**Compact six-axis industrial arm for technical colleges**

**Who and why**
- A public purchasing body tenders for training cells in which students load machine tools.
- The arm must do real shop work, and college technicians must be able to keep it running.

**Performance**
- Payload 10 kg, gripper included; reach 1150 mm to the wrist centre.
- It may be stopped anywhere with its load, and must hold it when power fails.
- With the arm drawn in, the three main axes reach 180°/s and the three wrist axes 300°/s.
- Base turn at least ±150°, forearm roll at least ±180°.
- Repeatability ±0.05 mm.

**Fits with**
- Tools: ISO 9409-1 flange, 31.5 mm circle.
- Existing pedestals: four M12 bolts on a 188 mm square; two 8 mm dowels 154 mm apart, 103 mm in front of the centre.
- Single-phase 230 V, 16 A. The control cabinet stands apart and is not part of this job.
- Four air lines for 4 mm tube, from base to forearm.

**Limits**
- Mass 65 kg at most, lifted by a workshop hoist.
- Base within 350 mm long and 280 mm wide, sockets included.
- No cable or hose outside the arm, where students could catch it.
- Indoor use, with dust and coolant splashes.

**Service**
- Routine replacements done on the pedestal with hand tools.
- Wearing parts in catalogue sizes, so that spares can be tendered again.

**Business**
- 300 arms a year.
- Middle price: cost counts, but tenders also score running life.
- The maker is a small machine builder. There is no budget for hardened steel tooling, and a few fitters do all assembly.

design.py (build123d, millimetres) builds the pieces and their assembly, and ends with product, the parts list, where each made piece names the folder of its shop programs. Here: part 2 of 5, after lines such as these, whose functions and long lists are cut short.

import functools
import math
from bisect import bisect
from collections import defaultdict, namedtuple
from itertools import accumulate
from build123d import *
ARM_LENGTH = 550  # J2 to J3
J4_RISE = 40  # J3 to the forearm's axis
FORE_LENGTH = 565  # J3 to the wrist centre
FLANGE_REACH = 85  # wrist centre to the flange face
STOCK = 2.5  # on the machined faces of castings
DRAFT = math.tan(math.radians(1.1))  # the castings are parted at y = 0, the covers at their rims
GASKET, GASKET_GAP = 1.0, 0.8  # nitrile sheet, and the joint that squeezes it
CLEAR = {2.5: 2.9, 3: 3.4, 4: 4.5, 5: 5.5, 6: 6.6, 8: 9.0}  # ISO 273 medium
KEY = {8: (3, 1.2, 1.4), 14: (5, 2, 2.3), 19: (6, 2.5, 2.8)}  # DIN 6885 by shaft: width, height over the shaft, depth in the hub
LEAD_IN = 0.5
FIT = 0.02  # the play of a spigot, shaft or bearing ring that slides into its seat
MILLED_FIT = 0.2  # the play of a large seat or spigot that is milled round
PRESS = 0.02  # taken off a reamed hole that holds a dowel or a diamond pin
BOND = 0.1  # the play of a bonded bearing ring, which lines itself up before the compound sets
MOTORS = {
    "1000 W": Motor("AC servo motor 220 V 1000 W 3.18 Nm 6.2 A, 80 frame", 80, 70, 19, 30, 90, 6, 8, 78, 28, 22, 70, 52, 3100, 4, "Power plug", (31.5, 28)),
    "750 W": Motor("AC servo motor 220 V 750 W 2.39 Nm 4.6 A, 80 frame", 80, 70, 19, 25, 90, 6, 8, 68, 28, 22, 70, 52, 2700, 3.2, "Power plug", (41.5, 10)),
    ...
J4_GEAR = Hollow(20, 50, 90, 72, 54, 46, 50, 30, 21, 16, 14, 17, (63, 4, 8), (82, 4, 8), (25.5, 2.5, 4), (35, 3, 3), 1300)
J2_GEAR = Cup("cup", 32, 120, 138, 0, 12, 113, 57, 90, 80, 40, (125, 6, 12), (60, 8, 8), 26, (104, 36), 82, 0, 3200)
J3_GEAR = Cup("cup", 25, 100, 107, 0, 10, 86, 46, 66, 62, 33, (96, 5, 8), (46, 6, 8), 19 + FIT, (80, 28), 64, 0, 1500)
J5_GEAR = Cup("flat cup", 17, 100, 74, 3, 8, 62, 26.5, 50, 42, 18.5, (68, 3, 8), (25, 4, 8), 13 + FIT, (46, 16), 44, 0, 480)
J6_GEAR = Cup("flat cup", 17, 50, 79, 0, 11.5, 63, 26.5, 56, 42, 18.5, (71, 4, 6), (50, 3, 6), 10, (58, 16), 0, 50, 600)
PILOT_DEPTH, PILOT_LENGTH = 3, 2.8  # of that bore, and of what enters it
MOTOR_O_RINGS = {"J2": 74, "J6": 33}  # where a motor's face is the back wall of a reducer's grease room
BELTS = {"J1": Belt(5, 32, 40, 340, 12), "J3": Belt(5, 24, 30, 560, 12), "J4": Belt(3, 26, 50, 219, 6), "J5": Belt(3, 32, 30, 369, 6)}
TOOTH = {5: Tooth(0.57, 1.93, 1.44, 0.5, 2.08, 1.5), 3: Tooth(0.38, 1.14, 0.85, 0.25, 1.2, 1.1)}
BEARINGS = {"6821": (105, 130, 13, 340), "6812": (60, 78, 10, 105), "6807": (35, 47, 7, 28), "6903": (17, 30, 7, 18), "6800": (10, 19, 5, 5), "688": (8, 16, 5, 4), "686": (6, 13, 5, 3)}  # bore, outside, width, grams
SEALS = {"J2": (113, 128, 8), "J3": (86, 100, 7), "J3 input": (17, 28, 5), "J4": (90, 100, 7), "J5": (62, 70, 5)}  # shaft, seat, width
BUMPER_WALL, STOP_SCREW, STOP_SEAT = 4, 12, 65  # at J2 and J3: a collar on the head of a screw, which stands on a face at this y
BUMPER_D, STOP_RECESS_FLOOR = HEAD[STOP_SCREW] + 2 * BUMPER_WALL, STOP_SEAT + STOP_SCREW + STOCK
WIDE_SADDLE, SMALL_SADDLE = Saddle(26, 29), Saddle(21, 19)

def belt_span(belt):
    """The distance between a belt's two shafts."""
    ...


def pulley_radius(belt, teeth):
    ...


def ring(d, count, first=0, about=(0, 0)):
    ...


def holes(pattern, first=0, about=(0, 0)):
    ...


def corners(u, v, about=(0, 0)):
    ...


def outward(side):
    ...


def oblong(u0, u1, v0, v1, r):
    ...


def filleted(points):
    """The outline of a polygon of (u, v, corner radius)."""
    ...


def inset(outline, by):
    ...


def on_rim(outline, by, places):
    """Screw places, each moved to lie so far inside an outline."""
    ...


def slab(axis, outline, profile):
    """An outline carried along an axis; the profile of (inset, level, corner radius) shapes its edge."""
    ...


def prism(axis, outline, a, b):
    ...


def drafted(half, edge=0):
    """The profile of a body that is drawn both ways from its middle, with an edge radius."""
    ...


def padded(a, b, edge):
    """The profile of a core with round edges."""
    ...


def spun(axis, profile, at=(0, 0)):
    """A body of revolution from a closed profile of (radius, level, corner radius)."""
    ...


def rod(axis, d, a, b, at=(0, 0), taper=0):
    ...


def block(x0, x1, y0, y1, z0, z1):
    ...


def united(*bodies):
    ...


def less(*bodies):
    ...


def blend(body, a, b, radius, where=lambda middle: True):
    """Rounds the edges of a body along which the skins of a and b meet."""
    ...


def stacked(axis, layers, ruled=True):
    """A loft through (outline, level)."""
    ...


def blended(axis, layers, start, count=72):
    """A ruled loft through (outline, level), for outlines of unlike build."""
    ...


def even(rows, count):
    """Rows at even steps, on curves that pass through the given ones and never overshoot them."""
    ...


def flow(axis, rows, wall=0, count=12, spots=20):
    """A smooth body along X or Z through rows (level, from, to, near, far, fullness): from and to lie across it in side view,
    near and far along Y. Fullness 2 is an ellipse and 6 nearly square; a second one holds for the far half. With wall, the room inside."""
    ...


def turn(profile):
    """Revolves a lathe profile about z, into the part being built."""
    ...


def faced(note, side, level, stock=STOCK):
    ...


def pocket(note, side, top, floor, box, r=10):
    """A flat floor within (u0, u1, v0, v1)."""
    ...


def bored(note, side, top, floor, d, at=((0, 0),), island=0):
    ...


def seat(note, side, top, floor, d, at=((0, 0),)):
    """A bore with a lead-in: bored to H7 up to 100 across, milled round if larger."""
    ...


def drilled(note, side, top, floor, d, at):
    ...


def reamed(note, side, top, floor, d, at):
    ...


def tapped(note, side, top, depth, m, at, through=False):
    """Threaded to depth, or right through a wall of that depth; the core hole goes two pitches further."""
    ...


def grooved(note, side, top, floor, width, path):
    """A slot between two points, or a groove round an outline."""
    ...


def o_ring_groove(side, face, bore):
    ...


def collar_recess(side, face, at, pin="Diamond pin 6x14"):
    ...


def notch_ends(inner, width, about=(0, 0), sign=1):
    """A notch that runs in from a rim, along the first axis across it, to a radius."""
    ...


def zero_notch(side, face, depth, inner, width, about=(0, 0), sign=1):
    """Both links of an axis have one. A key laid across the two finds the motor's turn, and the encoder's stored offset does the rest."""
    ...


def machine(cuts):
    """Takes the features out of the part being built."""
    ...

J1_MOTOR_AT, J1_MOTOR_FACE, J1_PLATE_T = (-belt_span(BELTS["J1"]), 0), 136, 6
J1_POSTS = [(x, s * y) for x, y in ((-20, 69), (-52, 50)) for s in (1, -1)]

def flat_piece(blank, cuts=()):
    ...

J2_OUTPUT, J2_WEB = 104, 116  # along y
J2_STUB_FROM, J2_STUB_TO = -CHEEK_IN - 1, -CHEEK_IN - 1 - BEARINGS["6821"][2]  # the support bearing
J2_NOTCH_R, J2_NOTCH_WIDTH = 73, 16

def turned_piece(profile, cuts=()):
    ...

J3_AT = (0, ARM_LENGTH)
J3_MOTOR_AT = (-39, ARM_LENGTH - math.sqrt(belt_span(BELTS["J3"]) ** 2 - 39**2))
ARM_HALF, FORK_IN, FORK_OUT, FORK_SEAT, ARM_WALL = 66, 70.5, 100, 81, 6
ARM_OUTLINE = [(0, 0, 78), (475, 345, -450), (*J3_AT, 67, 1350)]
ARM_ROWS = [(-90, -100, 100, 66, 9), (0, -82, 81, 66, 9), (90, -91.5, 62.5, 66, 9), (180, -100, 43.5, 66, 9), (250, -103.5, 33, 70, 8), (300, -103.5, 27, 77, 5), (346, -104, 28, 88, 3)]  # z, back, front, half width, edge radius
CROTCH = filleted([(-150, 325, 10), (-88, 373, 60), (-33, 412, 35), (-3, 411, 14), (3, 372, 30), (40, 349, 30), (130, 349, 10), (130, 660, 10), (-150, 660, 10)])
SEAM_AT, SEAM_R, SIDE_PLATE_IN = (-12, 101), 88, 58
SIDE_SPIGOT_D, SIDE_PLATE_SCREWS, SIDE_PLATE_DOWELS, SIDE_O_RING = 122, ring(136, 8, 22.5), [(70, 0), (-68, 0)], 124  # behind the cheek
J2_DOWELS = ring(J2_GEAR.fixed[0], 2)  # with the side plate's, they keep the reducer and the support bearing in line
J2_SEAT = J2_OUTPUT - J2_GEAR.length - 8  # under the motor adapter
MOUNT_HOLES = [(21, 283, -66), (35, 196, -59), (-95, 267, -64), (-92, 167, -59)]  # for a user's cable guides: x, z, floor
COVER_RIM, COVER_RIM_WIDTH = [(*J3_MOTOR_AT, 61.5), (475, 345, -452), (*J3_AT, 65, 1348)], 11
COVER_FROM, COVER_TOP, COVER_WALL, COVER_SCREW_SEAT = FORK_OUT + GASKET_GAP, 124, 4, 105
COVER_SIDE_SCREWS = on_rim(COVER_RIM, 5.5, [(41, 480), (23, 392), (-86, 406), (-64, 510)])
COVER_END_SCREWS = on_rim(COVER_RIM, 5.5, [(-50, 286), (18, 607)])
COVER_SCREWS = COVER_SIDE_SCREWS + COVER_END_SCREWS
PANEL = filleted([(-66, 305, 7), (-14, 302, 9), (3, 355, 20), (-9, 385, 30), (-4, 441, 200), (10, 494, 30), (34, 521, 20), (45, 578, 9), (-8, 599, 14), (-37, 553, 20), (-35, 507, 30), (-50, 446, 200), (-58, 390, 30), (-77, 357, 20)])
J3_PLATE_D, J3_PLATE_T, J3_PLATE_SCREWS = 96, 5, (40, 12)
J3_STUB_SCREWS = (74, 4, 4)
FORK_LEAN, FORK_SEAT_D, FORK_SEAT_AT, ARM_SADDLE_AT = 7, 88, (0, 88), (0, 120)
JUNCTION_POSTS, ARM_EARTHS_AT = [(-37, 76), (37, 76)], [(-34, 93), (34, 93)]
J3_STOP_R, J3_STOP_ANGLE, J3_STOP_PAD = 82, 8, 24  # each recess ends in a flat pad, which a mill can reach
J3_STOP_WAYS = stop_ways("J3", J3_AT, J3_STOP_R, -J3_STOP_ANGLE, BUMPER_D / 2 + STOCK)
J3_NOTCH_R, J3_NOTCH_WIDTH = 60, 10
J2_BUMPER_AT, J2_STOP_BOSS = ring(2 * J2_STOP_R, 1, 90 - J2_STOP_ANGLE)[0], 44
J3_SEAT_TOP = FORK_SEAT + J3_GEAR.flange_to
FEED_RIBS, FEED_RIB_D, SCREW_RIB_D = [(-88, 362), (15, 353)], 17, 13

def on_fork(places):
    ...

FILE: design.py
def j3_stop_recess(stop, outline):
    """The core of a recess. It leaves a pad at its end, which is milled from the side, past the near cheek."""
    (x, z), r = stop, BUMPER_D / 2 + STOCK
    pad = block(x - math.copysign(r - 2 * STOCK, x), 0, 50, 90, z - r, z + r)
    return slab("Y", outline, [(0, 60), (0, STOP_RECESS_FLOOR, 2), (2.5, STOP_RECESS_FLOOR)]) - pad


def j3_stop_pad(side, x, z):
    half = outward(side) * BUMPER_D / 2
    return pocket("stop pad", side, x + 1.6 * half, x - half, (FORK_IN - 8.5, STOP_RECESS_FLOOR - 1, z - J3_STOP_PAD / 2, z + J3_STOP_PAD / 2), 5)


def arm_trunk(wall=0):
    bowed = lambda outline: [corner + (700,) * (k % 2 and not wall) for k, corner in enumerate(outline)]  # for draft
    return stacked("Z", [(bowed(oblong(back + wall, front - wall, wall - half, half - wall, r)), z) for z, back, front, half, r in even(ARM_ROWS, 12)], False)


@functools.cache
def lower_arm_outer():
    half, r = FORK_OUT + STOCK, COVER_RIM[0][2]
    bell = spun("Y", [(0, -half - 2), (r + 1.5, -half - 2), (r + 3.5, -79, 13), (r + 20, -66), (r, -50), (r, 50), (r + 20, 66), (r + 3.5, 79, 13), (r + 1.5, half + 2), (0, half + 2)], J3_MOTOR_AT)
    face = -SIDE_PLATE_IN - STOCK
    recess = rod("Y", 2 * SEAM_R - 2, -75, face, SEAM_AT, 0.5).fuse(block(-110, 110, -75, face, -100, SEAM_AT[1]))  # for the side plate
    return (slab("Y", ARM_OUTLINE, drafted(half)) & arm_trunk().fuse(bell, block(-150, 150, -110, 110, J3_MOTOR_AT[1], 700))) - recess


@functools.cache
def lower_arm_cores():
    """The room inside with its openings and the two pockets under the covers, and the gap of the fork."""
    x, z = J3_MOTOR_AT
    room = prism("Y", inset(ARM_OUTLINE, ARM_WALL + 0.5), -FORK_IN, FORK_IN) & arm_trunk(ARM_WALL).fuse(block(-120, 40, -66, 66, 330, 430))
    room = less(room, prism("Y", inset(CROTCH, -ARM_WALL - 1), -80, 80), rod("Y", 170, J2_SEAT - 12, 80), block(-120, 120, -80, -50, -100, 200), rod("Y", 28, J2_STOP_BOSS, 80, J2_BUMPER_AT))
    room = less(room, *(rod("Y", SCREW_RIB_D, J2_SEAT, -80, at) for at in SIDE_PLATE_SCREWS), *(rod("Y", 15, floor + 14, -80, (u, v)) for u, v, floor in MOUNT_HOLES), *(rod("Y", FEED_RIB_D, -80, 80, at) for at in FEED_RIBS))
    floor = FORK_SEAT + STOCK
    openings = [
        spun("Y", [(0, -95), (59, -95), (59, -45), (54, -40), (54, J2_SEAT + STOCK), (J2_GEAR.flange / 2 - STOCK, J2_SEAT + STOCK), (J2_GEAR.flange / 2 - STOCK, 95), (0, 95)]),
        prism("Y", oblong(x - 32.5, x + 32.5, z - 33, z + 43, 6), -90, -40),
        slab("Y", [(x, z, 45), (x + 5, z + 32, 29)], [(0, 90), (0, 77)]),
        rod("Y", 88, 45, 80, J3_MOTOR_AT),
        prism("Y", inset(COVER_RIM, COVER_RIM_WIDTH), -floor, -125) - rod("Y", 120, -80, -J3_SEAT_TOP - STOCK, J3_AT),
        rod("Y", J3_GEAR.flange - 2 * STOCK, -floor, -110, J3_AT),
        prism("Y", inset(COVER_RIM, COVER_RIM_WIDTH), floor, 125),
        slab("Y", [(-29, 424, 36), (-20, 460, 36)], [(0, -90), (0, -77, 3), (3.5, -77)]),
        rod("Y", J3_GEAR.body - 2 * STOCK, -90, -60, J3_AT),
        rod("Y", 64 - 2 * STOCK, 60, 90, J3_AT),
    ]
    gap = slab("Y", CROTCH, padded(-FORK_IN, FORK_IN, 6)).fuse(*(j3_stop_recess(*stop_way) for stop_way in J3_STOP_WAYS))
    notch = prism("Y", [(*end, J3_NOTCH_WIDTH / 2) for end in notch_ends(J3_NOTCH_R, J3_NOTCH_WIDTH, J3_AT)], -FORK_IN - 3, -60)
    return [united(room, *openings), gap.fuse(notch)]


LOWER_ARM_CUTS = [
    faced("near cover face", "-Y", -FORK_OUT),
    bored("seat of the side plate", "-Y", -ARM_HALF - 1, -SIDE_PLATE_IN, 2 * SEAM_R + 2, [SEAM_AT]),
    bored("seat of the side plate, at J2", "-Y", -ARM_HALF - 1, -SIDE_PLATE_IN, 200),
    seat("side plate spigot", "-Y", -SIDE_PLATE_IN, -49, SIDE_SPIGOT_D),
    bored("mouth of the J3 seat", "-Y", -FORK_OUT, -J3_SEAT_TOP, J3_GEAR.flange + 4, [J3_AT]),
    seat("J3 reducer flange", "-Y", -J3_SEAT_TOP, -FORK_SEAT, J3_GEAR.flange + MILLED_FIT, [J3_AT]),
    bored("J3 reducer body", "-Y", -FORK_SEAT, -FORK_IN + 1, J3_GEAR.body + 1, [J3_AT]),
    bored("seat of the J3 motor plate", "-Y", -FORK_SEAT - 3, -FORK_SEAT, J3_PLATE_D + 5, [J3_MOTOR_AT]),
    *(bored("mount hole", "-Y", -80, floor, 9, [(u, v)]) for u, v, floor in MOUNT_HOLES),
    *(tapped("mount hole", "-Y", floor, 9, 4, [(u, v)]) for u, v, floor in MOUNT_HOLES),
    tapped("side plate", "-Y", -SIDE_PLATE_IN, 11, 5, SIDE_PLATE_SCREWS),
    reamed("side plate dowels", "-Y", -SIDE_PLATE_IN, -48, 6 - PRESS, SIDE_PLATE_DOWELS),
    tapped("J3 reducer", "-Y", -FORK_SEAT, FORK_SEAT - FORK_IN, 5, holes(J3_GEAR.fixed, 10, J3_AT), True),
    tapped("J3 motor plate", "-Y", -FORK_SEAT, 15, 5, corners(*J3_PLATE_SCREWS, J3_MOTOR_AT), True),
    tapped("near cover", "-Y", -FORK_OUT, 9, 4, COVER_SCREWS),
    faced("far cover face", "+Y", FORK_OUT),
    seat("J2 reducer flange", "+Y", ARM_HALF, J2_SEAT, J2_GEAR.flange + MILLED_FIT),
    bored("seat of the bumper", "+Y", ARM_HALF + 1, STOP_SEAT, BUMPER_D + 2, [J2_BUMPER_AT]),
    zero_notch("+Y", ARM_HALF + 1, 6, J2_NOTCH_R, J2_NOTCH_WIDTH),
    bored("seat of the stub", "+Y", FORK_SEAT + 3, FORK_SEAT, 88, [J3_AT]),
    seat("J3 stub", "+Y", FORK_SEAT, FORK_IN - 1, 64, [J3_AT]),
    bored("seat of the junction and the saddle", "+Y", FORK_OUT, FORK_SEAT, FORK_SEAT_D, on_fork([FORK_SEAT_AT, ARM_SADDLE_AT])),
    tapped("J2 reducer", "+Y", J2_SEAT, 12, 6, holes(J2_GEAR.fixed, 15), True),
    reamed("adapter dowels", "+Y", J2_SEAT, J2_SEAT - 14, 6 - PRESS, J2_DOWELS),
    tapped("stop screw", "+Y", STOP_SEAT, STOP_SEAT - J2_STOP_BOSS, STOP_SCREW, [J2_BUMPER_AT], True),
    tapped("stub", "+Y", FORK_SEAT, FORK_SEAT - FORK_IN, 4, holes(J3_STUB_SCREWS, 45, J3_AT), True),
    tapped("saddle and earth", "+Y", FORK_SEAT, 7, 4, on_fork(ring(2 * SMALL_SADDLE.span, 2, 0, ARM_SADDLE_AT) + ARM_EARTHS_AT)),
    tapped("junction posts", "+Y", FORK_SEAT, 6.5, 3, on_fork(JUNCTION_POSTS)),
    tapped("far cover", "+Y", FORK_OUT, 9, 4, COVER_SCREWS),
    *(j3_stop_pad(side, *stop) for side, (stop, _) in zip(("-X", "+X"), J3_STOP_WAYS)),
]


def make_lower_arm():
    with BuildPart() as arm:
        add(lower_arm_outer(), clean=False)
        for core in lower_arm_cores():
            add(core, mode=Mode.SUBTRACT, clean=False)
        machine(LOWER_ARM_CUTS)
    return arm.part


# The O-ring seals the arm's only opening under the plate. The tongue lies on the shut wall, bedded in flange sealant.
J2_STUB_BORE, SIDE_SPIGOT_TO = 97, -55
GUIDE_SEAT_D, GUIDE_SEAT, GUIDE_SCREWS = 112, 61, ring(104.5, 3, -90)  # for the harness guide


@functools.cache
def arm_side_plate_outer():
    face = -SIDE_PLATE_IN + 5.5
    skin = slab("Y", ARM_OUTLINE, drafted(FORK_OUT)) & arm_trunk()
    skin &= rod("Y", 2 * SEAM_R + 0.4, face, -75, SEAM_AT, 0.5).fuse(block(-110, 110, face, -75, -100, SEAM_AT[1]))
    return skin.fuse(rod("Y", 117, -60, J2_STUB_TO - STOCK, taper=1))


def arm_side_plate_core():
    return rod("Y", J2_STUB_BORE - 2 * STOCK, -35, -105)


ARM_SIDE_PLATE_CUTS = [
    faced("top of the spigot", "+Y", SIDE_SPIGOT_TO),
    bored("joint face", "+Y", SIDE_SPIGOT_TO, -SIDE_PLATE_IN, 400, island=SIDE_SPIGOT_D - MILLED_FIT),
    bored("seat of the harness guide", "+Y", SIDE_SPIGOT_TO, -GUIDE_SEAT, GUIDE_SEAT_D),
    tapped("harness guide", "+Y", -GUIDE_SEAT, 6, 3, GUIDE_SCREWS),
    o_ring_groove("+Y", -SIDE_PLATE_IN, SIDE_O_RING),
    collar_recess("+Y", -SIDE_PLATE_IN, SIDE_PLATE_DOWELS[0]),
    reamed("dowels", "+Y", -SIDE_PLATE_IN, -ARM_HALF - 2, 6, SIDE_PLATE_DOWELS),
    faced("end of the stub", "-Y", J2_STUB_TO),
    bored("bearing journal", "-Y", J2_STUB_TO, J2_STUB_FROM, 125, island=BEARINGS["6821"][0] - BOND),
    bored("bearing shoulder", "-Y", J2_STUB_FROM, -ARM_HALF - 0.2, 130, island=112),
    bored("cable bore", "-Y", J2_STUB_TO, -60, J2_STUB_BORE),
    bored("screw heads", "-Y", -ARM_HALF - 1, -61.5, 9.5, SIDE_PLATE_SCREWS),
    drilled("screws", "-Y", -61.5, -SIDE_PLATE_IN + 1, CLEAR[5], SIDE_PLATE_SCREWS),
]


def make_arm_side_plate():
    with BuildPart() as side:
        add(arm_side_plate_outer(), clean=False)
        add(arm_side_plate_core(), mode=Mode.SUBTRACT, clean=False)
        machine(ARM_SIDE_PLATE_CUTS)
    return side.part


@functools.cache
def elbow_cover_outer(sign):
    layers = [(inset(COVER_RIM, -0.1), COVER_FROM - STOCK), (inset(COVER_RIM, 0.2), COVER_FROM + 4), (inset(PANEL, -7), COVER_TOP - 1.2), (inset(PANEL, -4), COVER_TOP)]
    return blended("Y", [(outline, sign * y) for outline, y in layers], (-42, 270))


@functools.cache
def elbow_cover_core(sign):
    layers = [(inset(COVER_RIM, 7.5), COVER_FROM - 18), (inset(COVER_RIM, 8), COVER_FROM + 3), (inset(PANEL, -1.5), COVER_TOP - COVER_WALL)]
    room = blended("Y", [(outline, sign * y) for outline, y in layers], (-42, 270))
    return room.cut(*(rod("Y", d, sign * 95, sign * 126, at) for d, places in ((23, COVER_SIDE_SCREWS), (15, COVER_END_SCREWS)) for at in places))


def elbow_cover_cuts(sign):
    out, inside = ("+Y", "-Y")[::sign]
    return [
        faced("joint face", inside, sign * COVER_FROM),
        bored("side screw pockets", out, sign * COVER_TOP, sign * COVER_SCREW_SEAT, 16, COVER_SIDE_SCREWS),
        bored("end screw pockets", out, sign * COVER_TOP, sign * COVER_SCREW_SEAT, 8, COVER_END_SCREWS),
        grooved("line round the panel", out, sign * COVER_TOP, sign * (COVER_TOP - 0.8), 1.5, PANEL),
        drilled("screws", out, sign * COVER_SCREW_SEAT, sign * (COVER_FROM - 1), CLEAR[4], COVER_SCREWS),
    ]


# The belt and its flanged pulley run in machined room
J3_BELT_FROM = 104
BELT_WAY_WIDTH, BELT_WAY_PLAY, PULLEY_ROOM_D = 12, 2.5, 48
BELT_WAY = [(*at, pulley_radius(BELTS["J3"], teeth) + TOOTH[5].back + BELT_WAY_PLAY - BELT_WAY_WIDTH / 2) for at, teeth in ((J3_MOTOR_AT, BELTS["J3"].motor), (J3_AT, BELTS["J3"].driven))]
BELT_WAY_FLOOR = J3_BELT_FROM + BELTS["J3"].width + BELT_WAY_PLAY
BELT_COVER_CUTS = [
    grooved("way of the belt", "+Y", 6 - BELT_WAY_FLOOR, -BELT_WAY_FLOOR, BELT_WAY_WIDTH, BELT_WAY),
    bored("room for the motor's pulley", "+Y", 2 - BELT_WAY_FLOOR, -2 - BELT_WAY_FLOOR, PULLEY_ROOM_D, [J3_MOTOR_AT]),
]


@functools.cache
def elbow_cover():
    with BuildPart() as cover:
        add(elbow_cover_outer(-1), clean=False)
        add(elbow_cover_core(-1), mode=Mode.SUBTRACT, clean=False)
        machine(elbow_cover_cuts(-1))
    return cover.part


def make_belt_cover():
    near = elbow_cover()
    with BuildPart() as cover:
        add(near, clean=False)
        machine(BELT_COVER_CUTS)
    return cover.part


def make_cable_cover():
    near = elbow_cover()
    with BuildPart() as cover:
        mirror(near, Plane.XZ)
    return cover.part


COVER_GASKET_BLANK = dict(outline=inset(COVER_RIM, 0.5), thickness=GASKET, openings=[inset(COVER_RIM, COVER_RIM_WIDTH - 1)], bores=[(CLEAR[4], COVER_SCREWS)])


def make_cover_gasket():
    return flat_piece(COVER_GASKET_BLANK)


# ---------------------------------------------------------------- Elbow housing: origin on J3, x along the forearm
J4_AT = (0, J4_RISE)
ELBOW_HALF, ELBOW_HUB_R, ELBOW_BACK, ELBOW_FRONT, ELBOW_WALL = 68, 64, -50, 106.5, 6
ELBOW_ROWS = [(-58, -47, 91, -55, 55, 3.2), (-22, -58, 97, -60, 60, 3.1), (15, -61, 99, -63, 63, 2.9), (52, -57, 98, -61, 61, 2.6), (80, -30, 96.5, -58, 58, 2.15), (98, -16.5, 96, -56, 56, 2), (113, -16, 96, -56, 56, 2)]
ELBOW_OPENING = [(-23, -20, 16), (23, -20, 16), (10, 49, 32), (-10, 49, 32)]
ELBOW_CAP_RIM = [(-21, -13, 32, 300), (21, -13, 32, 400), (15, 51, 38, 150), (-15, 51, 38, 400)]
ELBOW_CAP_SCREWS = on_rim(ELBOW_CAP_RIM, 5.5, [(-50, -32), (50, -32), (48, 70), (-48, 70)])
ELBOW_CAP_FROM, ELBOW_CAP_TOP, ELBOW_CAP_SEAT = ELBOW_BACK - GASKET_GAP, -69, -55
J3_OUTPUT = -J3_SEAT_TOP + J3_GEAR.length
J3_WEB, J3_WEB_D, ELBOW_ROOM_FROM = J3_OUTPUT + 10, 65, J3_OUTPUT + 4
J4_FIXED, BULKHEAD = 79.5, 66  # along x
J4_OUTPUT = J4_FIXED + J4_GEAR.body_length + J4_GEAR.flange_length
J4_MOTOR_AT, J4_MOTOR_FACE, J4_PLATE_T = (0, J4_RISE - belt_span(BELTS["J4"])), 41, 5
J4_POSTS = corners(32.3, 13.4, J4_AT)[:2] + corners(32.3, 13.4, J4_AT)[3:]  # between the reducer's screws, clear of the J3 web
J4_BELT_FROM, J4_NOTCH_R = 54, 53
LIFT_BOSS_AT, LIFT_BOSS_D, LIFT_BOSS_TOP = (73, 0), 22, 101  # for an M8 eye bolt to DIN 580: collar 20, shank 13
ELBOW_EARTH_AT = (-12.5, 72)
ELBOW_SADDLE_AT, CLAMP_POST_LENGTH, CLAMP_BAR_T = (20, 38), 45, 3  # on a bar behind the J4 motor plate
CLAMP_POSTS = ring(2 * SMALL_SADDLE.span, 2, 90, ELBOW_SADDLE_AT)
J3_BUMPER_AT = ring(2 * J3_STOP_R, 1, J3_STOP_ANGLE)[0]


@functools.cache
def elbow_housing_outer():
    half = ELBOW_HALF + STOCK
    body = flow("X", ELBOW_ROWS) & slab("Y", oblong(ELBOW_BACK - 7.5, 130, -90, 130, 3), drafted(75))
    hub = spun("Y", [(0, -half), (ELBOW_HUB_R, -half), (ELBOW_HUB_R + half * DRAFT, 0), (ELBOW_HUB_R, half), (0, half)])
    ends = slab("Y", oblong(ELBOW_BACK - 4, ELBOW_FRONT + 4, -90, 130, 3), drafted(75)).fuse(spun("Y", [(0, -75), *((ELBOW_HUB_R + 8 - lean, y) for lean, y in drafted(75)), (0, 75)]))
    return (blend(body.fuse(hub), body, hub, 6) & ends).fuse(rod("Z", LIFT_BOSS_D + 1, 85, LIFT_BOSS_TOP + 2, LIFT_BOSS_AT, 0.6), rod("Y", BUMPER_D + 5, 35, STOP_SEAT + STOCK, J3_BUMPER_AT, 2))


@functools.cache
def elbow_housing_cores():
    """The room inside with its openings, and the pocket of the J3 reducer, which a closed web parts from it."""
    room = flow("X", ELBOW_ROWS, ELBOW_WALL) & slab("Y", oblong(ELBOW_BACK + 11, BULKHEAD - STOCK, -90, 120, 6), padded(ELBOW_ROOM_FROM, 54, 4))
    room -= rod("Y", J3_WEB_D, J3_OUTPUT, J3_WEB + STOCK)
    front = spun("X", [(0, 50), (J4_GEAR.pilot / 2 - STOCK, 50), (J4_GEAR.pilot / 2 - STOCK, J4_FIXED + STOCK), (44.5, J4_FIXED + STOCK), (44.5, 140), (0, 140)], J4_AT)
    back = prism("X", ELBOW_OPENING, -95, ELBOW_BACK + 14) - prism("X", [(*ELBOW_EARTH_AT, 6), (ELBOW_EARTH_AT[0], 85, 8)], ELBOW_BACK - STOCK, 0)
    return [room.fuse(front, back, rod("Y", 66, 30, 100)), rod("Y", J3_GEAR.body - 1, -100, J3_OUTPUT - 4.5)]


ELBOW_HOUSING_CUTS = [
    faced("far hub", "+Y", ELBOW_HALF),
    seat("J3 support bearing", "+Y", ELBOW_HALF, ELBOW_HALF - BEARINGS["6812"][2], BEARINGS["6812"][1] + FIT),
    bored("bearing shoulder", "+Y", ELBOW_HALF - BEARINGS["6812"][2], 42, 72),
    bored("inside of the J3 web", "+Y", J3_WEB + 3, J3_WEB, 59),
    bored("seat of the bumper", "+Y", ELBOW_HALF, STOP_SEAT, BUMPER_D + 4, [J3_BUMPER_AT]),
    tapped("stop screw", "+Y", STOP_SEAT, 19, STOP_SCREW, [J3_BUMPER_AT]),
    faced("near hub", "-Y", -ELBOW_HALF),
    seat("J3 seal", "-Y", -ELBOW_HALF, SEALS["J3"][2] - ELBOW_HALF, SEALS["J3"][1]),
    bored("room for the reducer", "-Y", SEALS["J3"][2] - ELBOW_HALF, J3_OUTPUT - 2, J3_GEAR.body + 4),
    seat("J3 output", "-Y", J3_OUTPUT - 2, J3_OUTPUT, J3_GEAR.out),
    drilled("J3 output screws", "-Y", J3_OUTPUT, J3_WEB + 1, CLEAR[6], holes(J3_GEAR.output, 22.5)),
    zero_notch("-Y", -ELBOW_HALF, 3, J3_NOTCH_R, J3_NOTCH_WIDTH),
    faced("front", "+X", ELBOW_FRONT, 4),
    zero_notch("+X", ELBOW_FRONT, 3, J4_NOTCH_R, 6, J4_AT),
    bored("room for the J4 reducer", "+X", ELBOW_FRONT, J4_FIXED, J4_GEAR.flange + 4, [J4_AT]),
    seat("J4 seal", "+X", ELBOW_FRONT, ELBOW_FRONT - SEALS["J4"][2], SEALS["J4"][1], [J4_AT]),
    seat("J4 reducer", "+X", J4_FIXED, BULKHEAD - 3, J4_GEAR.pilot, [J4_AT]),
    drilled("reducer screws", "+X", J4_FIXED, BULKHEAD - 3, CLEAR[4], holes(J4_GEAR.fixed, 0, J4_AT)),
    tapped("motor posts", "+X", J4_FIXED, J4_FIXED - BULKHEAD, 4, J4_POSTS, True),
    pocket("face for the cap", "-X", -ELBOW_HUB_R - 2, ELBOW_BACK, (-57, 57, -70, 110)),
    bored("seats of screws and posts", "-X", BULKHEAD - 3, BULKHEAD, 11, holes(J4_GEAR.fixed, 0, J4_AT) + J4_POSTS),
    tapped("cap and earth", "-X", ELBOW_BACK, 7.8, 4, [*ELBOW_CAP_SCREWS, ELBOW_EARTH_AT]),
    faced("lifting boss", "+Z", LIFT_BOSS_TOP, 2),
    tapped("lifting eye", "+Z", LIFT_BOSS_TOP, 17, 8, [LIFT_BOSS_AT]),
]


def make_elbow_housing():
    with BuildPart() as housing:
        add(elbow_housing_outer(), clean=False)
        add(elbow_housing_cores(), mode=Mode.SUBTRACT, clean=False)
        machine(ELBOW_HOUSING_CUTS)
    return housing.part


@functools.cache
def elbow_cap_outer():
    return slab("X", ELBOW_CAP_RIM, [(0, ELBOW_CAP_FROM + STOCK), (0.3, ELBOW_CAP_FROM - 5, 6), (12, ELBOW_CAP_TOP, 12), (22, ELBOW_CAP_TOP)])


def elbow_cap_core():
    return slab("X", ELBOW_CAP_RIM, [(12, ELBOW_CAP_FROM + 18), (12, ELBOW_CAP_FROM - 5), (17, ELBOW_CAP_TOP + 4, 4), (22, ELBOW_CAP_TOP + 4)])


ELBOW_CAP_CUTS = [
    faced("joint face", "+X", ELBOW_CAP_FROM),
    bored("screw pockets", "-X", ELBOW_CAP_TOP, ELBOW_CAP_SEAT, 8, ELBOW_CAP_SCREWS),
    drilled("screws", "-X", ELBOW_CAP_SEAT, ELBOW_CAP_FROM + 1, CLEAR[4], ELBOW_CAP_SCREWS),
]
ELBOW_GASKET_BLANK = dict(outline=inset(ELBOW_CAP_RIM, 0.5), thickness=GASKET, openings=[inset(ELBOW_CAP_RIM, 10.5)], bores=[(CLEAR[4], ELBOW_CAP_SCREWS)])


def make_elbow_cap():
    with BuildPart() as cap:
        add(elbow_cap_outer(), clean=False)
        add(elbow_cap_core(), mode=Mode.SUBTRACT, clean=False)
        machine(ELBOW_CAP_CUTS)
    return cap.part


def make_elbow_gasket():
    return flat_piece(ELBOW_GASKET_BLANK)


# ---------------------------------------------------------------- Forearm: origin on J4 beside J3, x along it
TUBE_R, TUBE_FROM, TUBE_TO, TUBE_WALL = 56, ELBOW_FRONT + 1, 237, 5
TUBE_MOUTH_D, TUBE_WEB, TUBE_BORE_D, TUBE_SPIGOT = 68, 226, 40, 3
TUBE_SCREWS = (54, 6, 8)  # they clamp the joint face, outside the forearm's spigot

# The tube stands on z, at the levels that it has along x.
TUBE_PROFILE = [(TUBE_MOUTH_D / 2, J4_OUTPUT), (J4_GEAR.flange / 2, J4_OUTPUT), (J4_GEAR.flange / 2, TUBE_FROM, LEAD_IN), (TUBE_R, TUBE_FROM, 0.8), (TUBE_R, TUBE_TO, 0.8),
                (TUBE_BORE_D / 2, TUBE_TO, LEAD_IN), (TUBE_BORE_D / 2, TUBE_WEB), (TUBE_MOUTH_D / 2, TUBE_WEB)]
TUBE_CUTS = [tapped("J4 output", "-Z", J4_OUTPUT, 8, 4, holes(J4_GEAR.output, 22.5)), zero_notch("-Z", TUBE_FROM, 3, J4_NOTCH_R, 6), drilled("forearm screws", "+Z", TUBE_TO, TUBE_WEB - 1, CLEAR[6], holes(TUBE_SCREWS))]


def forearm_tube_room():
    return spun("Z", [(0, J4_OUTPUT + 12), (TUBE_R - TUBE_WALL, J4_OUTPUT + 12, 5), (TUBE_R - TUBE_WALL, TUBE_WEB - STOCK, 5), (0, TUBE_WEB - STOCK)])


def make_forearm_tube():
    with BuildPart() as tube:
        turn(TUBE_PROFILE)
        add(forearm_tube_room(), mode=Mode.SUBTRACT)
        machine(TUBE_CUTS)
    return tube.part


J5_AT = (FORE_LENGTH, 0)
COLLAR_TO, FORE_WALL, FORE_IN, FORE_OUT, FORE_SEAT, FORE_CROTCH = 250, 5, 42, 58, 49, 477
FORE_ROWS = [(244, -50, 50, -50, 50, 2), (290, -49.5, 49.5, -50, 50, 2), (340, -48, 48, -53, 53, 2.4), (400, -46, 46, -55.5, 55.5, 3.2), (480, -44, 44, -56, 56, 3.8), (FORE_LENGTH, -42.5, 42.5, -56, 56, 4)]
FORE_RIM, FORE_RIM_WIDTH, FORE_PANEL = [(375, 0, 38.5), (*J5_AT, 44)], 8.5, [(398, 0, 31), (*J5_AT, 35)]
FORE_COVER_FROM, FORE_COVER_TOP, FORE_COVER_WALL, FORE_SCREW_SEAT = FORE_OUT + GASKET_GAP, 74, 3.6, 62
FORE_COVER_SCREWS = [(u, s * v) for u, v in on_rim(FORE_RIM, 4.2, [(410, 40), (488, 42), (FORE_LENGTH, 44)]) for s in (1, -1)] + on_rim(FORE_RIM, 4.2, [(330, 0), (610, 0)])
J5_MOTOR_AT, J5_PLATE_D, J5_PLATE_T, J5_PLATE_SCREWS = (FORE_LENGTH - belt_span(BELTS["J5"]), 0), 63, 4, (7, 26)
J5_STUB_SCREWS, J5_BELT_FROM = (46, 3, 4), 62
FORE_BACK_WALL, SMALL_BUSH_D, FORE_EARTH_AT, J5_NOTCH_R = COLLAR_TO + 2, 28, (473, 25), 40
FORE_SADDLE_AT, FORE_WINDOW = (362, 0), [(374, 0, 27.5), (454, -11.5, 10), (454, 11.5, 10)]  # on the near wall, and the window in the far one through which it is reached
J5_BELT_ROOM, J5_BELT_ROOM_FLOOR = (J5_MOTOR_AT[0] - 23, FORE_LENGTH + 21, -22, 22), 71  # in the cover
LEAD_SOCKET_AT, LEAD_SOCKET_SIZE, LEAD_SOCKET_RISE, LEAD_SOCKET_FOOT, LEAD_SOCKET_SPAN = 492, (16, 27, 15.5), 9.5, 3, 18  # where the J6 motor's leads end, under the far cover
LEAD_SOCKET_SCREWS = [(LEAD_SOCKET_AT, s * LEAD_SOCKET_SPAN) for s in (-1, 1)]
AIR_BLOCK_AT, AIR_BLOCK_SIZE, AIR_SEAT, AIR_PITCH = (345, 0), (46, 26, 8), 46, 10.5
FORE_MOUNT_HOLES = [(497, 53, -41.5), (470, 46, -38.5)]  # underneath, for a user's cable guide: x, y, floor
AIR_PORTS, AIR_SCREWS = [(AIR_PITCH * (k - 1.5), 0) for k in range(4)], corners(10.5, 9)


@functools.cache
def forearm_outer():
    back = TUBE_TO - TUBE_SPIGOT - STOCK - 1.2
    collar = spun("X", [(0, back - 1), (TUBE_R - 0.6, back - 1), (TUBE_R - 0.6, TUBE_TO), (TUBE_R, TUBE_TO + 1), (TUBE_R, 244, 2), (TUBE_R - 3, 245), (TUBE_R - 3.5, COLLAR_TO - 1, 2.5), (46, COLLAR_TO + 1), (0, COLLAR_TO + 1)])
    collar &= slab("Y", oblong(back, 300, -90, 90, 3), drafted(62))
    body, rims = flow("X", FORE_ROWS), slab("Y", inset(FORE_RIM, -FORE_OUT * DRAFT), drafted(FORE_OUT + STOCK))
    return blend(body.fuse(rims), body, rims, 8, lambda middle: middle.X < FORE_LENGTH - 7).fuse(collar)


@functools.cache
def forearm_cores():
    x, floor = J5_MOTOR_AT[0], FORE_SEAT + STOCK
    room = flow("X", FORE_ROWS, FORE_WALL + 0.5) & slab("Y", oblong(FORE_BACK_WALL, FORE_CROTCH - 7, -60, 60, 6), padded(-FORE_IN, FORE_IN, 4))
    room -= block(AIR_BLOCK_AT[0] - 27, AIR_BLOCK_AT[0] + 27, -16, 16, AIR_SEAT - 9, 60)
    pockets = [prism("Y", inset(FORE_RIM, FORE_RIM_WIDTH), s * floor, s * 80) for s in (1, -1)]
    openings = [prism("Y", oblong(x - 34, x + 23, -21.5, 21.5, 4), -60, -30), prism("Y", FORE_WINDOW, 30, 60), rod("X", SMALL_BUSH_D - 2 * STOCK, 205, 270), rod("Y", J5_GEAR.body - 4, -60, -35, J5_AT), rod("Y", 33, 35, 60, J5_AT)]
    gap = prism("Z", oblong(FORE_CROTCH, 640, 1 - FORE_IN, FORE_IN - 1, 24), -70, 70).fuse(block(500, 645, -FORE_IN, FORE_IN, -72, 72))
    notch = prism("Y", [(*end, 3) for end in notch_ends(J5_NOTCH_R, 6, J5_AT)], -FORE_IN - 2.5, -35)
    return [united(room, *pockets, *openings), gap.fuse(notch)]


FOREARM_CUTS = [
    faced("near cover face", "-Y", -FORE_OUT),
    seat("J5 reducer flange", "-Y", -FORE_OUT, -FORE_SEAT, J5_GEAR.flange, [J5_AT]),
    bored("J5 reducer body", "-Y", -FORE_SEAT, 1 - FORE_IN, J5_GEAR.body + 0.4, [J5_AT]),
    bored("seat of the J5 motor plate", "-Y", -FORE_OUT, -FORE_SEAT, J5_PLATE_D + 3, [J5_MOTOR_AT]),
    tapped("J5 reducer", "-Y", -FORE_SEAT, FORE_SEAT - FORE_IN, 3, holes(J5_GEAR.fixed, 0, J5_AT), True),
    tapped("J5 motor plate", "-Y", -FORE_SEAT, 9, 3, corners(*J5_PLATE_SCREWS, J5_MOTOR_AT), True),
    tapped("near cover", "-Y", -FORE_OUT, 7, 3, FORE_COVER_SCREWS),
    tapped("saddle", "-Y", -FORE_SEAT - STOCK, FORE_SEAT + STOCK - FORE_IN, 4, ring(2 * SMALL_SADDLE.span, 2, 90, FORE_SADDLE_AT), True),
    faced("far cover face", "+Y", FORE_OUT),
    bored("seat of the stub", "+Y", FORE_SEAT + 3, FORE_SEAT, 56, [J5_AT]),
    seat("J5 stub", "+Y", FORE_SEAT, FORE_IN - 1, 38, [J5_AT]),
    tapped("stub", "+Y", FORE_SEAT, FORE_SEAT - FORE_IN, 3, holes(J5_STUB_SCREWS, 45, J5_AT), True),
    pocket("seat of the lead socket", "+Y", FORE_SEAT + 3, FORE_SEAT, (LEAD_SOCKET_AT - 10, LEAD_SOCKET_AT + 10, -25, 25), 5),
    pocket("seat of the earth terminal", "+Y", FORE_SEAT + 3, FORE_SEAT, (FORE_EARTH_AT[0] - 34, FORE_EARTH_AT[0] + 6, FORE_EARTH_AT[1] - 6, FORE_EARTH_AT[1] + 6), 5),
    tapped("lead socket", "+Y", FORE_SEAT, 6.5, 3, LEAD_SOCKET_SCREWS),
    tapped("earth screw", "+Y", FORE_SEAT, 8, 4, [FORE_EARTH_AT]),
    tapped("far cover", "+Y", FORE_OUT, 7, 3, FORE_COVER_SCREWS),
    faced("end of the spigot", "-X", TUBE_TO - TUBE_SPIGOT, 4),
    bored("face of the collar", "-X", TUBE_TO - TUBE_SPIGOT, TUBE_TO, 2 * TUBE_R + 6, island=TUBE_BORE_D - MILLED_FIT / 2),
    seat("cable bush", "-X", TUBE_TO - TUBE_SPIGOT, FORE_BACK_WALL + 1, SMALL_BUSH_D),
    tapped("tube screws", "-X", TUBE_TO, FORE_BACK_WALL - TUBE_TO, 6, holes(TUBE_SCREWS), True),
    pocket("seat of the air block", "+Z", 51, AIR_SEAT, (AIR_BLOCK_AT[0] - 25, AIR_BLOCK_AT[0] + 25, -15, 15), 5),
    grooved("slot for the air tubes", "+Z", AIR_SEAT, AIR_SEAT - 10, 10, [(AIR_BLOCK_AT[0] + u, 0) for u, v in AIR_PORTS[::3]]),
    tapped("air block", "+Z", AIR_SEAT, 6, 3, [(AIR_BLOCK_AT[0] + u, v) for u, v in AIR_SCREWS]),
    *(bored("mount hole", "-Z", -45, floor, 6.5, [(u, v)]) for u, v, floor in FORE_MOUNT_HOLES),
    *(tapped("mount hole", "-Z", floor, 5, 3, [(u, v)]) for u, v, floor in FORE_MOUNT_HOLES),
]


def make_forearm():
    with BuildPart() as forearm:
        add(forearm_outer(), clean=False)
        for core in forearm_cores():
            add(core, mode=Mode.SUBTRACT, clean=False)
        machine(FOREARM_CUTS)
    return forearm.part


@functools.cache
def forearm_cover_outer():
    return stacked("Y", [(inset(FORE_RIM, -0.1), FORE_COVER_FROM - STOCK), (inset(FORE_RIM, 0.1), FORE_COVER_FROM + 4), (inset(FORE_PANEL, -1.5), FORE_COVER_TOP - 0.8), (FORE_PANEL, FORE_COVER_TOP)])


def forearm_cover_core():
    return stacked("Y", [(inset(FORE_RIM, FORE_RIM_WIDTH), FORE_COVER_FROM - 16), (inset(FORE_RIM, FORE_RIM_WIDTH + 0.5), FORE_COVER_FROM + 3), (inset(FORE_PANEL, 3), FORE_COVER_TOP - FORE_COVER_WALL)])


FOREARM_COVER_CUTS = [
    faced("joint face", "-Y", FORE_COVER_FROM),
    pocket("room for the belt drive", "-Y", J5_BELT_ROOM_FLOOR - STOCK, J5_BELT_ROOM_FLOOR, J5_BELT_ROOM),
    bored("screw pockets", "+Y", FORE_COVER_TOP, FORE_SCREW_SEAT, 6.5, FORE_COVER_SCREWS),
    drilled("screws", "+Y", FORE_SCREW_SEAT, FORE_COVER_FROM - 1, CLEAR[3], FORE_COVER_SCREWS),
]
FORE_GASKET_BLANK = dict(outline=inset(FORE_RIM, 0.3), thickness=GASKET, openings=[inset(FORE_RIM, FORE_RIM_WIDTH)], bores=[(CLEAR[3], FORE_COVER_SCREWS)])


def make_forearm_cover():
    with BuildPart() as cover:
        add(forearm_cover_outer(), clean=False)
        add(forearm_cover_core(), mode=Mode.SUBTRACT, clean=False)
        machine(FOREARM_COVER_CUTS)
    return cover.part


def make_forearm_gasket():
    return flat_piece(FORE_GASKET_BLANK)


AIR_BLOCK_CUTS = [
    bored("screw heads", "+Z", AIR_BLOCK_SIZE[2], AIR_BLOCK_SIZE[2] - 3, 6.2, AIR_SCREWS),
    drilled("screws", "+Z", AIR_BLOCK_SIZE[2] - 3, -1, CLEAR[3], AIR_SCREWS),
    tapped("air ports", "+Z", AIR_BLOCK_SIZE[2], AIR_BLOCK_SIZE[2], 5, AIR_PORTS, True),
]
AIR_BLOCK_BLANK = dict(outline=oblong(-AIR_BLOCK_SIZE[0] / 2, AIR_BLOCK_SIZE[0] / 2, -AIR_BLOCK_SIZE[1] / 2, AIR_BLOCK_SIZE[1] / 2, 4), thickness=AIR_BLOCK_SIZE[2])
AIR_GASKET_BLANK = dict(outline=inset(AIR_BLOCK_BLANK["outline"], -1), thickness=GASKET, bores=[(CLEAR[3], AIR_SCREWS)], slots=[(10, 3 * AIR_PITCH, 0, [(0, 0)])])


def make_air_block():
    return flat_piece(AIR_BLOCK_BLANK, AIR_BLOCK_CUTS)


def make_air_gasket():
    return flat_piece(AIR_GASKET_BLANK)


# ---------------------------------------------------------------- Wrist: origin on J5, x toward the flange
WRIST_HALF, WRIST_HUB_R, WRIST_BACK, WRIST_STEP, WRIST_FRONT = 40, 39, -55, 37, 42
WRIST_SECTION = [(0, -5.5, WRIST_HALF - 0.5), (0, 5.5, WRIST_HALF - 0.5)]
WRIST_CAP_FROM, WRIST_CAP_TOP, WRIST_CAP_SEAT, WRIST_CAP_SCREWS = WRIST_BACK - GASKET_GAP, -65, -59, corners(19, 33)
J5_OUTPUT = -FORE_SEAT - J5_GEAR.flange_to + J5_GEAR.length
J5_WEB = J5_OUTPUT + 5
J5_PIN, J5_SCREWS = (14, 0), holes(J5_GEAR.output)[1:]
WRIST_EARTH_AT, WRIST_ROOM_D = (-27, 0), 67  # under the cap
NOSE_D, NOSE_SPIGOT_D, J6_MOTOR_FACE, J6_GEAR_BACK, J6_SCREWS = 80, 62.5, 33.5, 46.5, holes(J6_GEAR.fixed, 30)
J6_OUTPUT = J6_GEAR_BACK + J6_GEAR.length


@functools.cache
def wrist_body_outer():
    half = WRIST_HALF + STOCK
    barrel = slab("X", WRIST_SECTION, [(0, WRIST_BACK - 6), (0, WRIST_STEP - 1.5), (1.5, WRIST_STEP)]).fuse(rod("X", NOSE_D + 1, WRIST_STEP - 6, WRIST_FRONT + 6))
    hub = spun("Y", [(0, -half), (WRIST_HUB_R, -half), (WRIST_HUB_R + 1, 0), (WRIST_HUB_R, half), (0, half)])
    recess = rod("Y", J5_GEAR.body - 2, -half - 1, J5_OUTPUT - 2 - STOCK, taper=0.5)  # for the reducer
    return (barrel & slab("Y", oblong(WRIST_BACK - 3.5, WRIST_FRONT + 3.5, -70, 70, 3), drafted(50))).fuse(hub) - recess


@functools.cache
def wrist_body_core():
    bore = rod("X", 63, -80, WRIST_STEP - 6).fuse(rod("X", NOSE_SPIGOT_D - 4, 0, 70)) & block(-90, 90, J5_WEB + STOCK, 30, -50, 50)
    return bore.fuse(rod("Y", 37, 10, 60))


WRIST_BODY_CUTS = [
    faced("far hub", "+Y", WRIST_HALF),
    seat("J5 support bearing", "+Y", WRIST_HALF, WRIST_HALF - BEARINGS["6807"][2], BEARINGS["6807"][1] + FIT),
    bored("bearing shoulder", "+Y", WRIST_HALF - BEARINGS["6807"][2], 22, 43),
    bored("inside of the J5 web", "+Y", J5_WEB + 3, J5_WEB, 35),
    faced("near hub", "-Y", -WRIST_HALF),
    seat("J5 seal", "-Y", -WRIST_HALF, SEALS["J5"][2] - WRIST_HALF, SEALS["J5"][1]),
    bored("room for the reducer", "-Y", SEALS["J5"][2] - WRIST_HALF, J5_OUTPUT - 2, J5_GEAR.body + 2),
    seat("J5 output", "-Y", J5_OUTPUT - 2, J5_OUTPUT, J5_GEAR.out),
    drilled("J5 output screws", "-Y", J5_OUTPUT, J5_WEB + 1, CLEAR[4], J5_SCREWS),
    reamed("J5 output pin", "-Y", J5_OUTPUT, J5_WEB + 1, 4 - PRESS / 2, [J5_PIN]),
    faced("front", "+X", WRIST_FRONT, 3.5),
    seat("nose ring", "+X", WRIST_FRONT, J6_MOTOR_FACE - 0.5, NOSE_SPIGOT_D),
    tapped("J6 reducer", "+X", WRIST_FRONT, 10, 4, J6_SCREWS),
    *(zero_notch("+X", WRIST_FRONT, 4, NOSE_D / 2 - 2, 6, sign=sign) for sign in (-1, 1)),  # for J5 on the near side, for J6 on the far one
    faced("back", "-X", WRIST_BACK, 3.5),
    tapped("cap", "-X", WRIST_BACK, 7, 3, WRIST_CAP_SCREWS),
    tapped("earth screw", "-X", WRIST_BACK, 8, 4, [WRIST_EARTH_AT]),
]


def make_wrist_body():
    with BuildPart() as body:
        add(wrist_body_outer(), clean=False)
        add(wrist_body_core(), mode=Mode.SUBTRACT, clean=False)
        machine(WRIST_BODY_CUTS)
    return body.part


@functools.cache
def wrist_cap_outer():
    return slab("X", WRIST_SECTION, [(0, WRIST_CAP_FROM + STOCK), (0.3, WRIST_CAP_FROM - 3.5, 4), (7, WRIST_CAP_TOP, 6), (14, WRIST_CAP_TOP)])


def wrist_cap_core():
    return spun("X", [(0, WRIST_CAP_FROM + 16), (WRIST_ROOM_D / 2, WRIST_CAP_FROM + 16), (WRIST_ROOM_D / 2 - 0.5, WRIST_CAP_TOP + 3.7, 2), (0, WRIST_CAP_TOP + 3.7)])


WRIST_CAP_CUTS = [
    faced("joint face", "+X", WRIST_CAP_FROM),
    bored("screw pockets", "-X", WRIST_CAP_TOP, WRIST_CAP_SEAT, 6.5, WRIST_CAP_SCREWS),
    drilled("screws", "-X", WRIST_CAP_SEAT, WRIST_CAP_FROM + 1, CLEAR[3], WRIST_CAP_SCREWS),
]
WRIST_GASKET_BLANK = dict(outline=inset(WRIST_SECTION, 0.3), thickness=GASKET, bores=[(WRIST_ROOM_D, [(0, 0)]), (CLEAR[3], WRIST_CAP_SCREWS)])


def make_wrist_cap():
    with BuildPart() as cap:
        add(wrist_cap_outer(), clean=False)
        add(wrist_cap_core(), mode=Mode.SUBTRACT, clean=False)
        machine(WRIST_CAP_CUTS)
    return cap.part


def make_wrist_gasket():
    return flat_piece(WRIST_GASKET_BLANK)


# Nose ring and tool flange stand on z, at the levels that they have along x.
NOSE_PROFILE = [(MOTORS["100 W"].pilot / 2, J6_MOTOR_FACE, LEAD_IN), ((NOSE_SPIGOT_D - FIT) / 2, J6_MOTOR_FACE, LEAD_IN), ((NOSE_SPIGOT_D - FIT) / 2, WRIST_FRONT), (NOSE_D / 2, WRIST_FRONT, 0.3), (NOSE_D / 2, J6_GEAR_BACK, 0.3),
                (J6_GEAR.spigot / 2, J6_GEAR_BACK, LEAD_IN), (J6_GEAR.spigot / 2, J6_GEAR_BACK - 2.5), (MOTORS["100 W"].pilot / 2, J6_GEAR_BACK - 2.5)]
NOSE_CUTS = [
    o_ring_groove("-Z", J6_MOTOR_FACE, MOTOR_O_RINGS["J6"]),
    tapped("J6 motor", "-Z", J6_MOTOR_FACE, 7, 4, ring(MOTORS["100 W"].pcd, 4, 45)),
    drilled("reducer screws", "-Z", WRIST_FRONT, J6_GEAR_BACK + 1, CLEAR[4], J6_SCREWS),
]
# ISO 9409-1-31.5: pilot 40 h8, recess 20 H7, M5 holes and a 5 H7 dowel hole on a 31.5 circle
FLANGE_D, FLANGE_FACE, PILOT_D, RECESS_D, TOOL_HOLES = 62, FLANGE_REACH - 6, 40, 20, ring(31.5, 8, 90)
RECESS_FLOOR = FLANGE_REACH - 8
FLANGE_SCREWS = [p for first in (68, 90, 112) for p in ring(J6_GEAR.output[0], 2, first)]
FLANGE_PIN = (24, 0)
FLANGE_PROFILE = [(0, J6_OUTPUT), (J6_GEAR.out / 2, J6_OUTPUT), (J6_GEAR.out / 2, J6_OUTPUT - 2, LEAD_IN), (FLANGE_D / 2, J6_OUTPUT - 2, 0.3), (FLANGE_D / 2, FLANGE_FACE, 0.5), ((PILOT_D - FIT) / 2, FLANGE_FACE),
                  ((PILOT_D - FIT) / 2, FLANGE_REACH, LEAD_IN), (RECESS_D / 2, FLANGE_REACH, LEAD_IN), (RECESS_D / 2, RECESS_FLOOR), (0, RECESS_FLOOR)]
FLANGE_CUTS = [
    bored("screw heads", "+Z", FLANGE_FACE, FLANGE_FACE - 3.2, 6.2, FLANGE_SCREWS),
    drilled("screws", "+Z", FLANGE_FACE - 3.2, J6_OUTPUT - 1, CLEAR[3], FLANGE_SCREWS),
    reamed("J6 output pin", "+Z", FLANGE_FACE, J6_OUTPUT - 1, 3 - PRESS / 2, [FLANGE_PIN]),
    reamed("tool dowel", "+Z", FLANGE_REACH, FLANGE_REACH - 7, 5, TOOL_HOLES[:1]),
    tapped("tool screws", "+Z", FLANGE_REACH, 8, 5, TOOL_HOLES[1:]),
    tapped("grease plug", "+Z", RECESS_FLOOR, RECESS_FLOOR - J6_OUTPUT, 6, [(0, 0)], True),
    zero_notch("+Z", FLANGE_FACE, 2, FLANGE_D / 2 - 2, 6),
]


def make_nose_ring():
    return turned_piece(NOSE_PROFILE, NOSE_CUTS)


def make_tool_flange():
    return turned_piece(FLANGE_PROFILE, FLANGE_CUTS)


# ---------------------------------------------------------------- Drive parts that the shop makes
def motor_plate(outline, thickness, motor, at, m, travel, angle, screws):
    """The blank and the tapped holes of a plate that slides in its slots to tension a belt."""
    blank = dict(outline=outline, thickness=thickness, bores=[(motor.pilot + 0.2, [at])], slots=[(CLEAR[m], travel, angle, screws)])
    return blank, [tapped("motor screws", "+Z", thickness, thickness, motor.screw, ring(motor.pcd, 4, 45, at), True)]


J3_BELT_ANGLE = math.degrees(math.atan2(J3_MOTOR_AT[1] - ARM_LENGTH, J3_MOTOR_AT[0]))
J1_PLATE_EDGE = [(-123, -42, 8), (-75, -42, 10), (-32, -80, 10), (-8, -80, 10), (-8, -58, 8), (-38, -36, 10)]
J4_PLATE_EDGE = [(-22, -34, 6), (22, -34, 6), (39.5, 18, 8), (39.5, 62, 7), (-39.5, 62, 7), (-39.5, 43, 6), (-22, 36, 6)]
J1_PLATE_BLANK, J1_PLATE_CUTS = motor_plate(filleted([*J1_PLATE_EDGE, *((x, -y, r) for x, y, r in J1_PLATE_EDGE[::-1])]), J1_PLATE_T, MOTORS["750 W"], J1_MOTOR_AT, 6, 6, 0, J1_POSTS)
J3_PLATE_BLANK, J3_PLATE_CUTS = motor_plate(J3_PLATE_D, J3_PLATE_T, MOTORS["600 W"], (0, 0), 5, 4, J3_BELT_ANGLE, corners(*J3_PLATE_SCREWS))
J4_PLATE_BLANK, J4_PLATE_CUTS = motor_plate(filleted(J4_PLATE_EDGE), J4_PLATE_T, MOTORS["150 W"], J4_MOTOR_AT, 4, 3, 90, J4_POSTS)
J4_PLATE_BLANK["bores"].append((SMALL_BUSH_D, [J4_AT]))
J4_PLATE_CUTS.append(tapped("clamp posts", "+Z", J4_PLATE_T, J4_PLATE_T, 4, CLAMP_POSTS, True))
J5_PLATE_BLANK, J5_PLATE_CUTS = motor_plate(J5_PLATE_D, J5_PLATE_T, MOTORS["150 W"], (0, 0), 3, 3, 0, corners(*J5_PLATE_SCREWS))


def make_j1_motor_plate():
    return flat_piece(J1_PLATE_BLANK, J1_PLATE_CUTS)


def make_j3_motor_plate():
    return flat_piece(J3_PLATE_BLANK, J3_PLATE_CUTS)


def make_j4_motor_plate():
    return flat_piece(J4_PLATE_BLANK, J4_PLATE_CUTS)


def make_j5_motor_plate():
    return flat_piece(J5_PLATE_BLANK, J5_PLATE_CUTS)


J2_BACK, J3_BACK, J5_BACK = J2_OUTPUT - J2_GEAR.length, J3_OUTPUT - J3_GEAR.length, J5_OUTPUT - J5_GEAR.length
ADAPTER_T = J2_BACK - J2_SEAT
ADAPTER_PROFILE = [(MOTORS["1000 W"].pilot / 2, 0, LEAD_IN), ((J2_GEAR.flange - FIT) / 2, 0, LEAD_IN), ((J2_GEAR.flange - FIT) / 2, ADAPTER_T, 0.3), ((J2_GEAR.pilot - FIT) / 2, ADAPTER_T),
                   ((J2_GEAR.pilot - FIT) / 2, ADAPTER_T + PILOT_LENGTH, LEAD_IN), (MOTORS["1000 W"].pilot / 2, ADAPTER_T + PILOT_LENGTH, 0.3)]
ADAPTER_CUTS = [
    o_ring_groove("-Z", 0, MOTOR_O_RINGS["J2"]),
    tapped("motor screws", "-Z", 0, ADAPTER_T, 6, ring(MOTORS["1000 W"].pcd, 4, 45), True),
    drilled("reducer screws", "-Z", 0, ADAPTER_T + 1, CLEAR[6], holes(J2_GEAR.fixed, 15)),
    collar_recess("-Z", 0, J2_DOWELS[1]),  # the adapter lies in the arm half a turn round
    reamed("dowels", "-Z", 0, ADAPTER_T + 1, 6, J2_DOWELS),
]


def make_j2_motor_adapter():
    return turned_piece(ADAPTER_PROFILE, ADAPTER_CUTS)


# A bearing cap stands on its reducer's back, with its spigot in the pilot bore.
CAP_RIM, CAP_TOP, CAP_BOSS_D, CAP_SEAL_FLOOR = 4, 11, 42, 3
CAP_FLOOR = CAP_TOP - BEARINGS["6903"][2]
BEARING_CAP_PROFILE = [(SEALS["J3 input"][1] / 2, -PILOT_LENGTH, LEAD_IN), ((J3_GEAR.pilot - FIT) / 2, -PILOT_LENGTH, LEAD_IN), ((J3_GEAR.pilot - FIT) / 2, 0), (J3_GEAR.flange / 2 - 0.5, 0, 0.3), (J3_GEAR.flange / 2 - 0.5, CAP_RIM, 0.3),
                       (CAP_BOSS_D / 2, CAP_RIM), (CAP_BOSS_D / 2, CAP_TOP, 0.5), ((BEARINGS["6903"][1] + FIT) / 2, CAP_TOP, LEAD_IN), ((BEARINGS["6903"][1] + FIT) / 2, CAP_FLOOR), (12.5, CAP_FLOOR), (12.5, CAP_SEAL_FLOOR),
                       (SEALS["J3 input"][1] / 2, CAP_SEAL_FLOOR)]
BEARING_CAP_CUTS = [drilled("reducer screws", "+Z", CAP_RIM, -1, CLEAR[5], holes(J3_GEAR.fixed))]
J5_CAP_TOP, J5_CAP_SCREWS = 3, ring(54, 4, 45)
J5_CAP_FLOOR = J5_CAP_TOP - BEARINGS["688"][2]
J5_CAP_PROFILE = [(7, -PILOT_LENGTH), ((J5_GEAR.pilot - FIT) / 2, -PILOT_LENGTH, LEAD_IN), ((J5_GEAR.pilot - FIT) / 2, 0), (J5_GEAR.body / 2, 0, 0.3), (J5_GEAR.body / 2, J5_CAP_TOP, 0.3),
                  ((BEARINGS["688"][1] + FIT) / 2, J5_CAP_TOP, 0.3), ((BEARINGS["688"][1] + FIT) / 2, J5_CAP_FLOOR), (7, J5_CAP_FLOOR)]
J5_CAP_CUTS = [drilled("screws", "+Z", J5_CAP_TOP, -1, CLEAR[3], J5_CAP_SCREWS)]


def make_j3_bearing_cap():
    return turned_piece(BEARING_CAP_PROFILE, BEARING_CAP_CUTS)


def make_j5_bearing_cap():
    return turned_piece(J5_CAP_PROFILE, J5_CAP_CUTS)


# An input shaft has its reducer's own levels. It runs in the cap and in the output's centre bore, with one key for the wave generator and one for the pulley.
KEY_LENGTH = {14: 10, 8: 6}  # by shaft


def key_ends(shaft, level=0):
    return [(0, level + s * (KEY_LENGTH[shaft] - KEY[shaft][0]) / 2) for s in (-1, 1)]


def keyseats(shaft, levels):
    return [grooved("keyseats", "+Y", shaft / 2, shaft / 2 + KEY[shaft][1] - KEY[shaft][0], KEY[shaft][0], key_ends(shaft, level)) for level in levels]


J3_HUB, J3_NOSE_FROM, J3_COLLAR = (3.5, 18), J3_GEAR.cup + 1, -CAP_TOP - 1
J3_SHAFT_FROM, J3_SHAFT_TO = J3_COLLAR - BELTS["J3"].width - 2, J3_NOSE_FROM + BEARINGS["6800"][2] - 0.2
J3_KEYS = [sum(J3_HUB) / 2, (J3_SHAFT_FROM + J3_COLLAR) / 2]
INPUT_SHAFT_PROFILE = [(0, J3_SHAFT_FROM), ((14 - FIT) / 2, J3_SHAFT_FROM, LEAD_IN), ((14 - FIT) / 2, J3_COLLAR), (10, J3_COLLAR), (10, -CAP_TOP), ((17 - FIT) / 2, -CAP_TOP), ((17 - FIT) / 2, J3_HUB[0], 0.8), ((14 - FIT) / 2, J3_HUB[0]),
                       ((14 - FIT) / 2, J3_HUB[1] - 0.3, 0.3), ((10 - FIT) / 2, J3_HUB[1] - 0.3), ((10 - FIT) / 2, J3_SHAFT_TO, LEAD_IN), (0, J3_SHAFT_TO)]
INPUT_SHAFT_CUTS = [tapped("end screw", "+Z", J3_SHAFT_TO, 10, 4, [(0, 0)]), *keyseats(14, J3_KEYS)]
J5_HUB, J5_NOSE_FROM, J5_SHAFT_FROM = (3.5, 13), J5_GEAR.cup + 0.5, -12.5
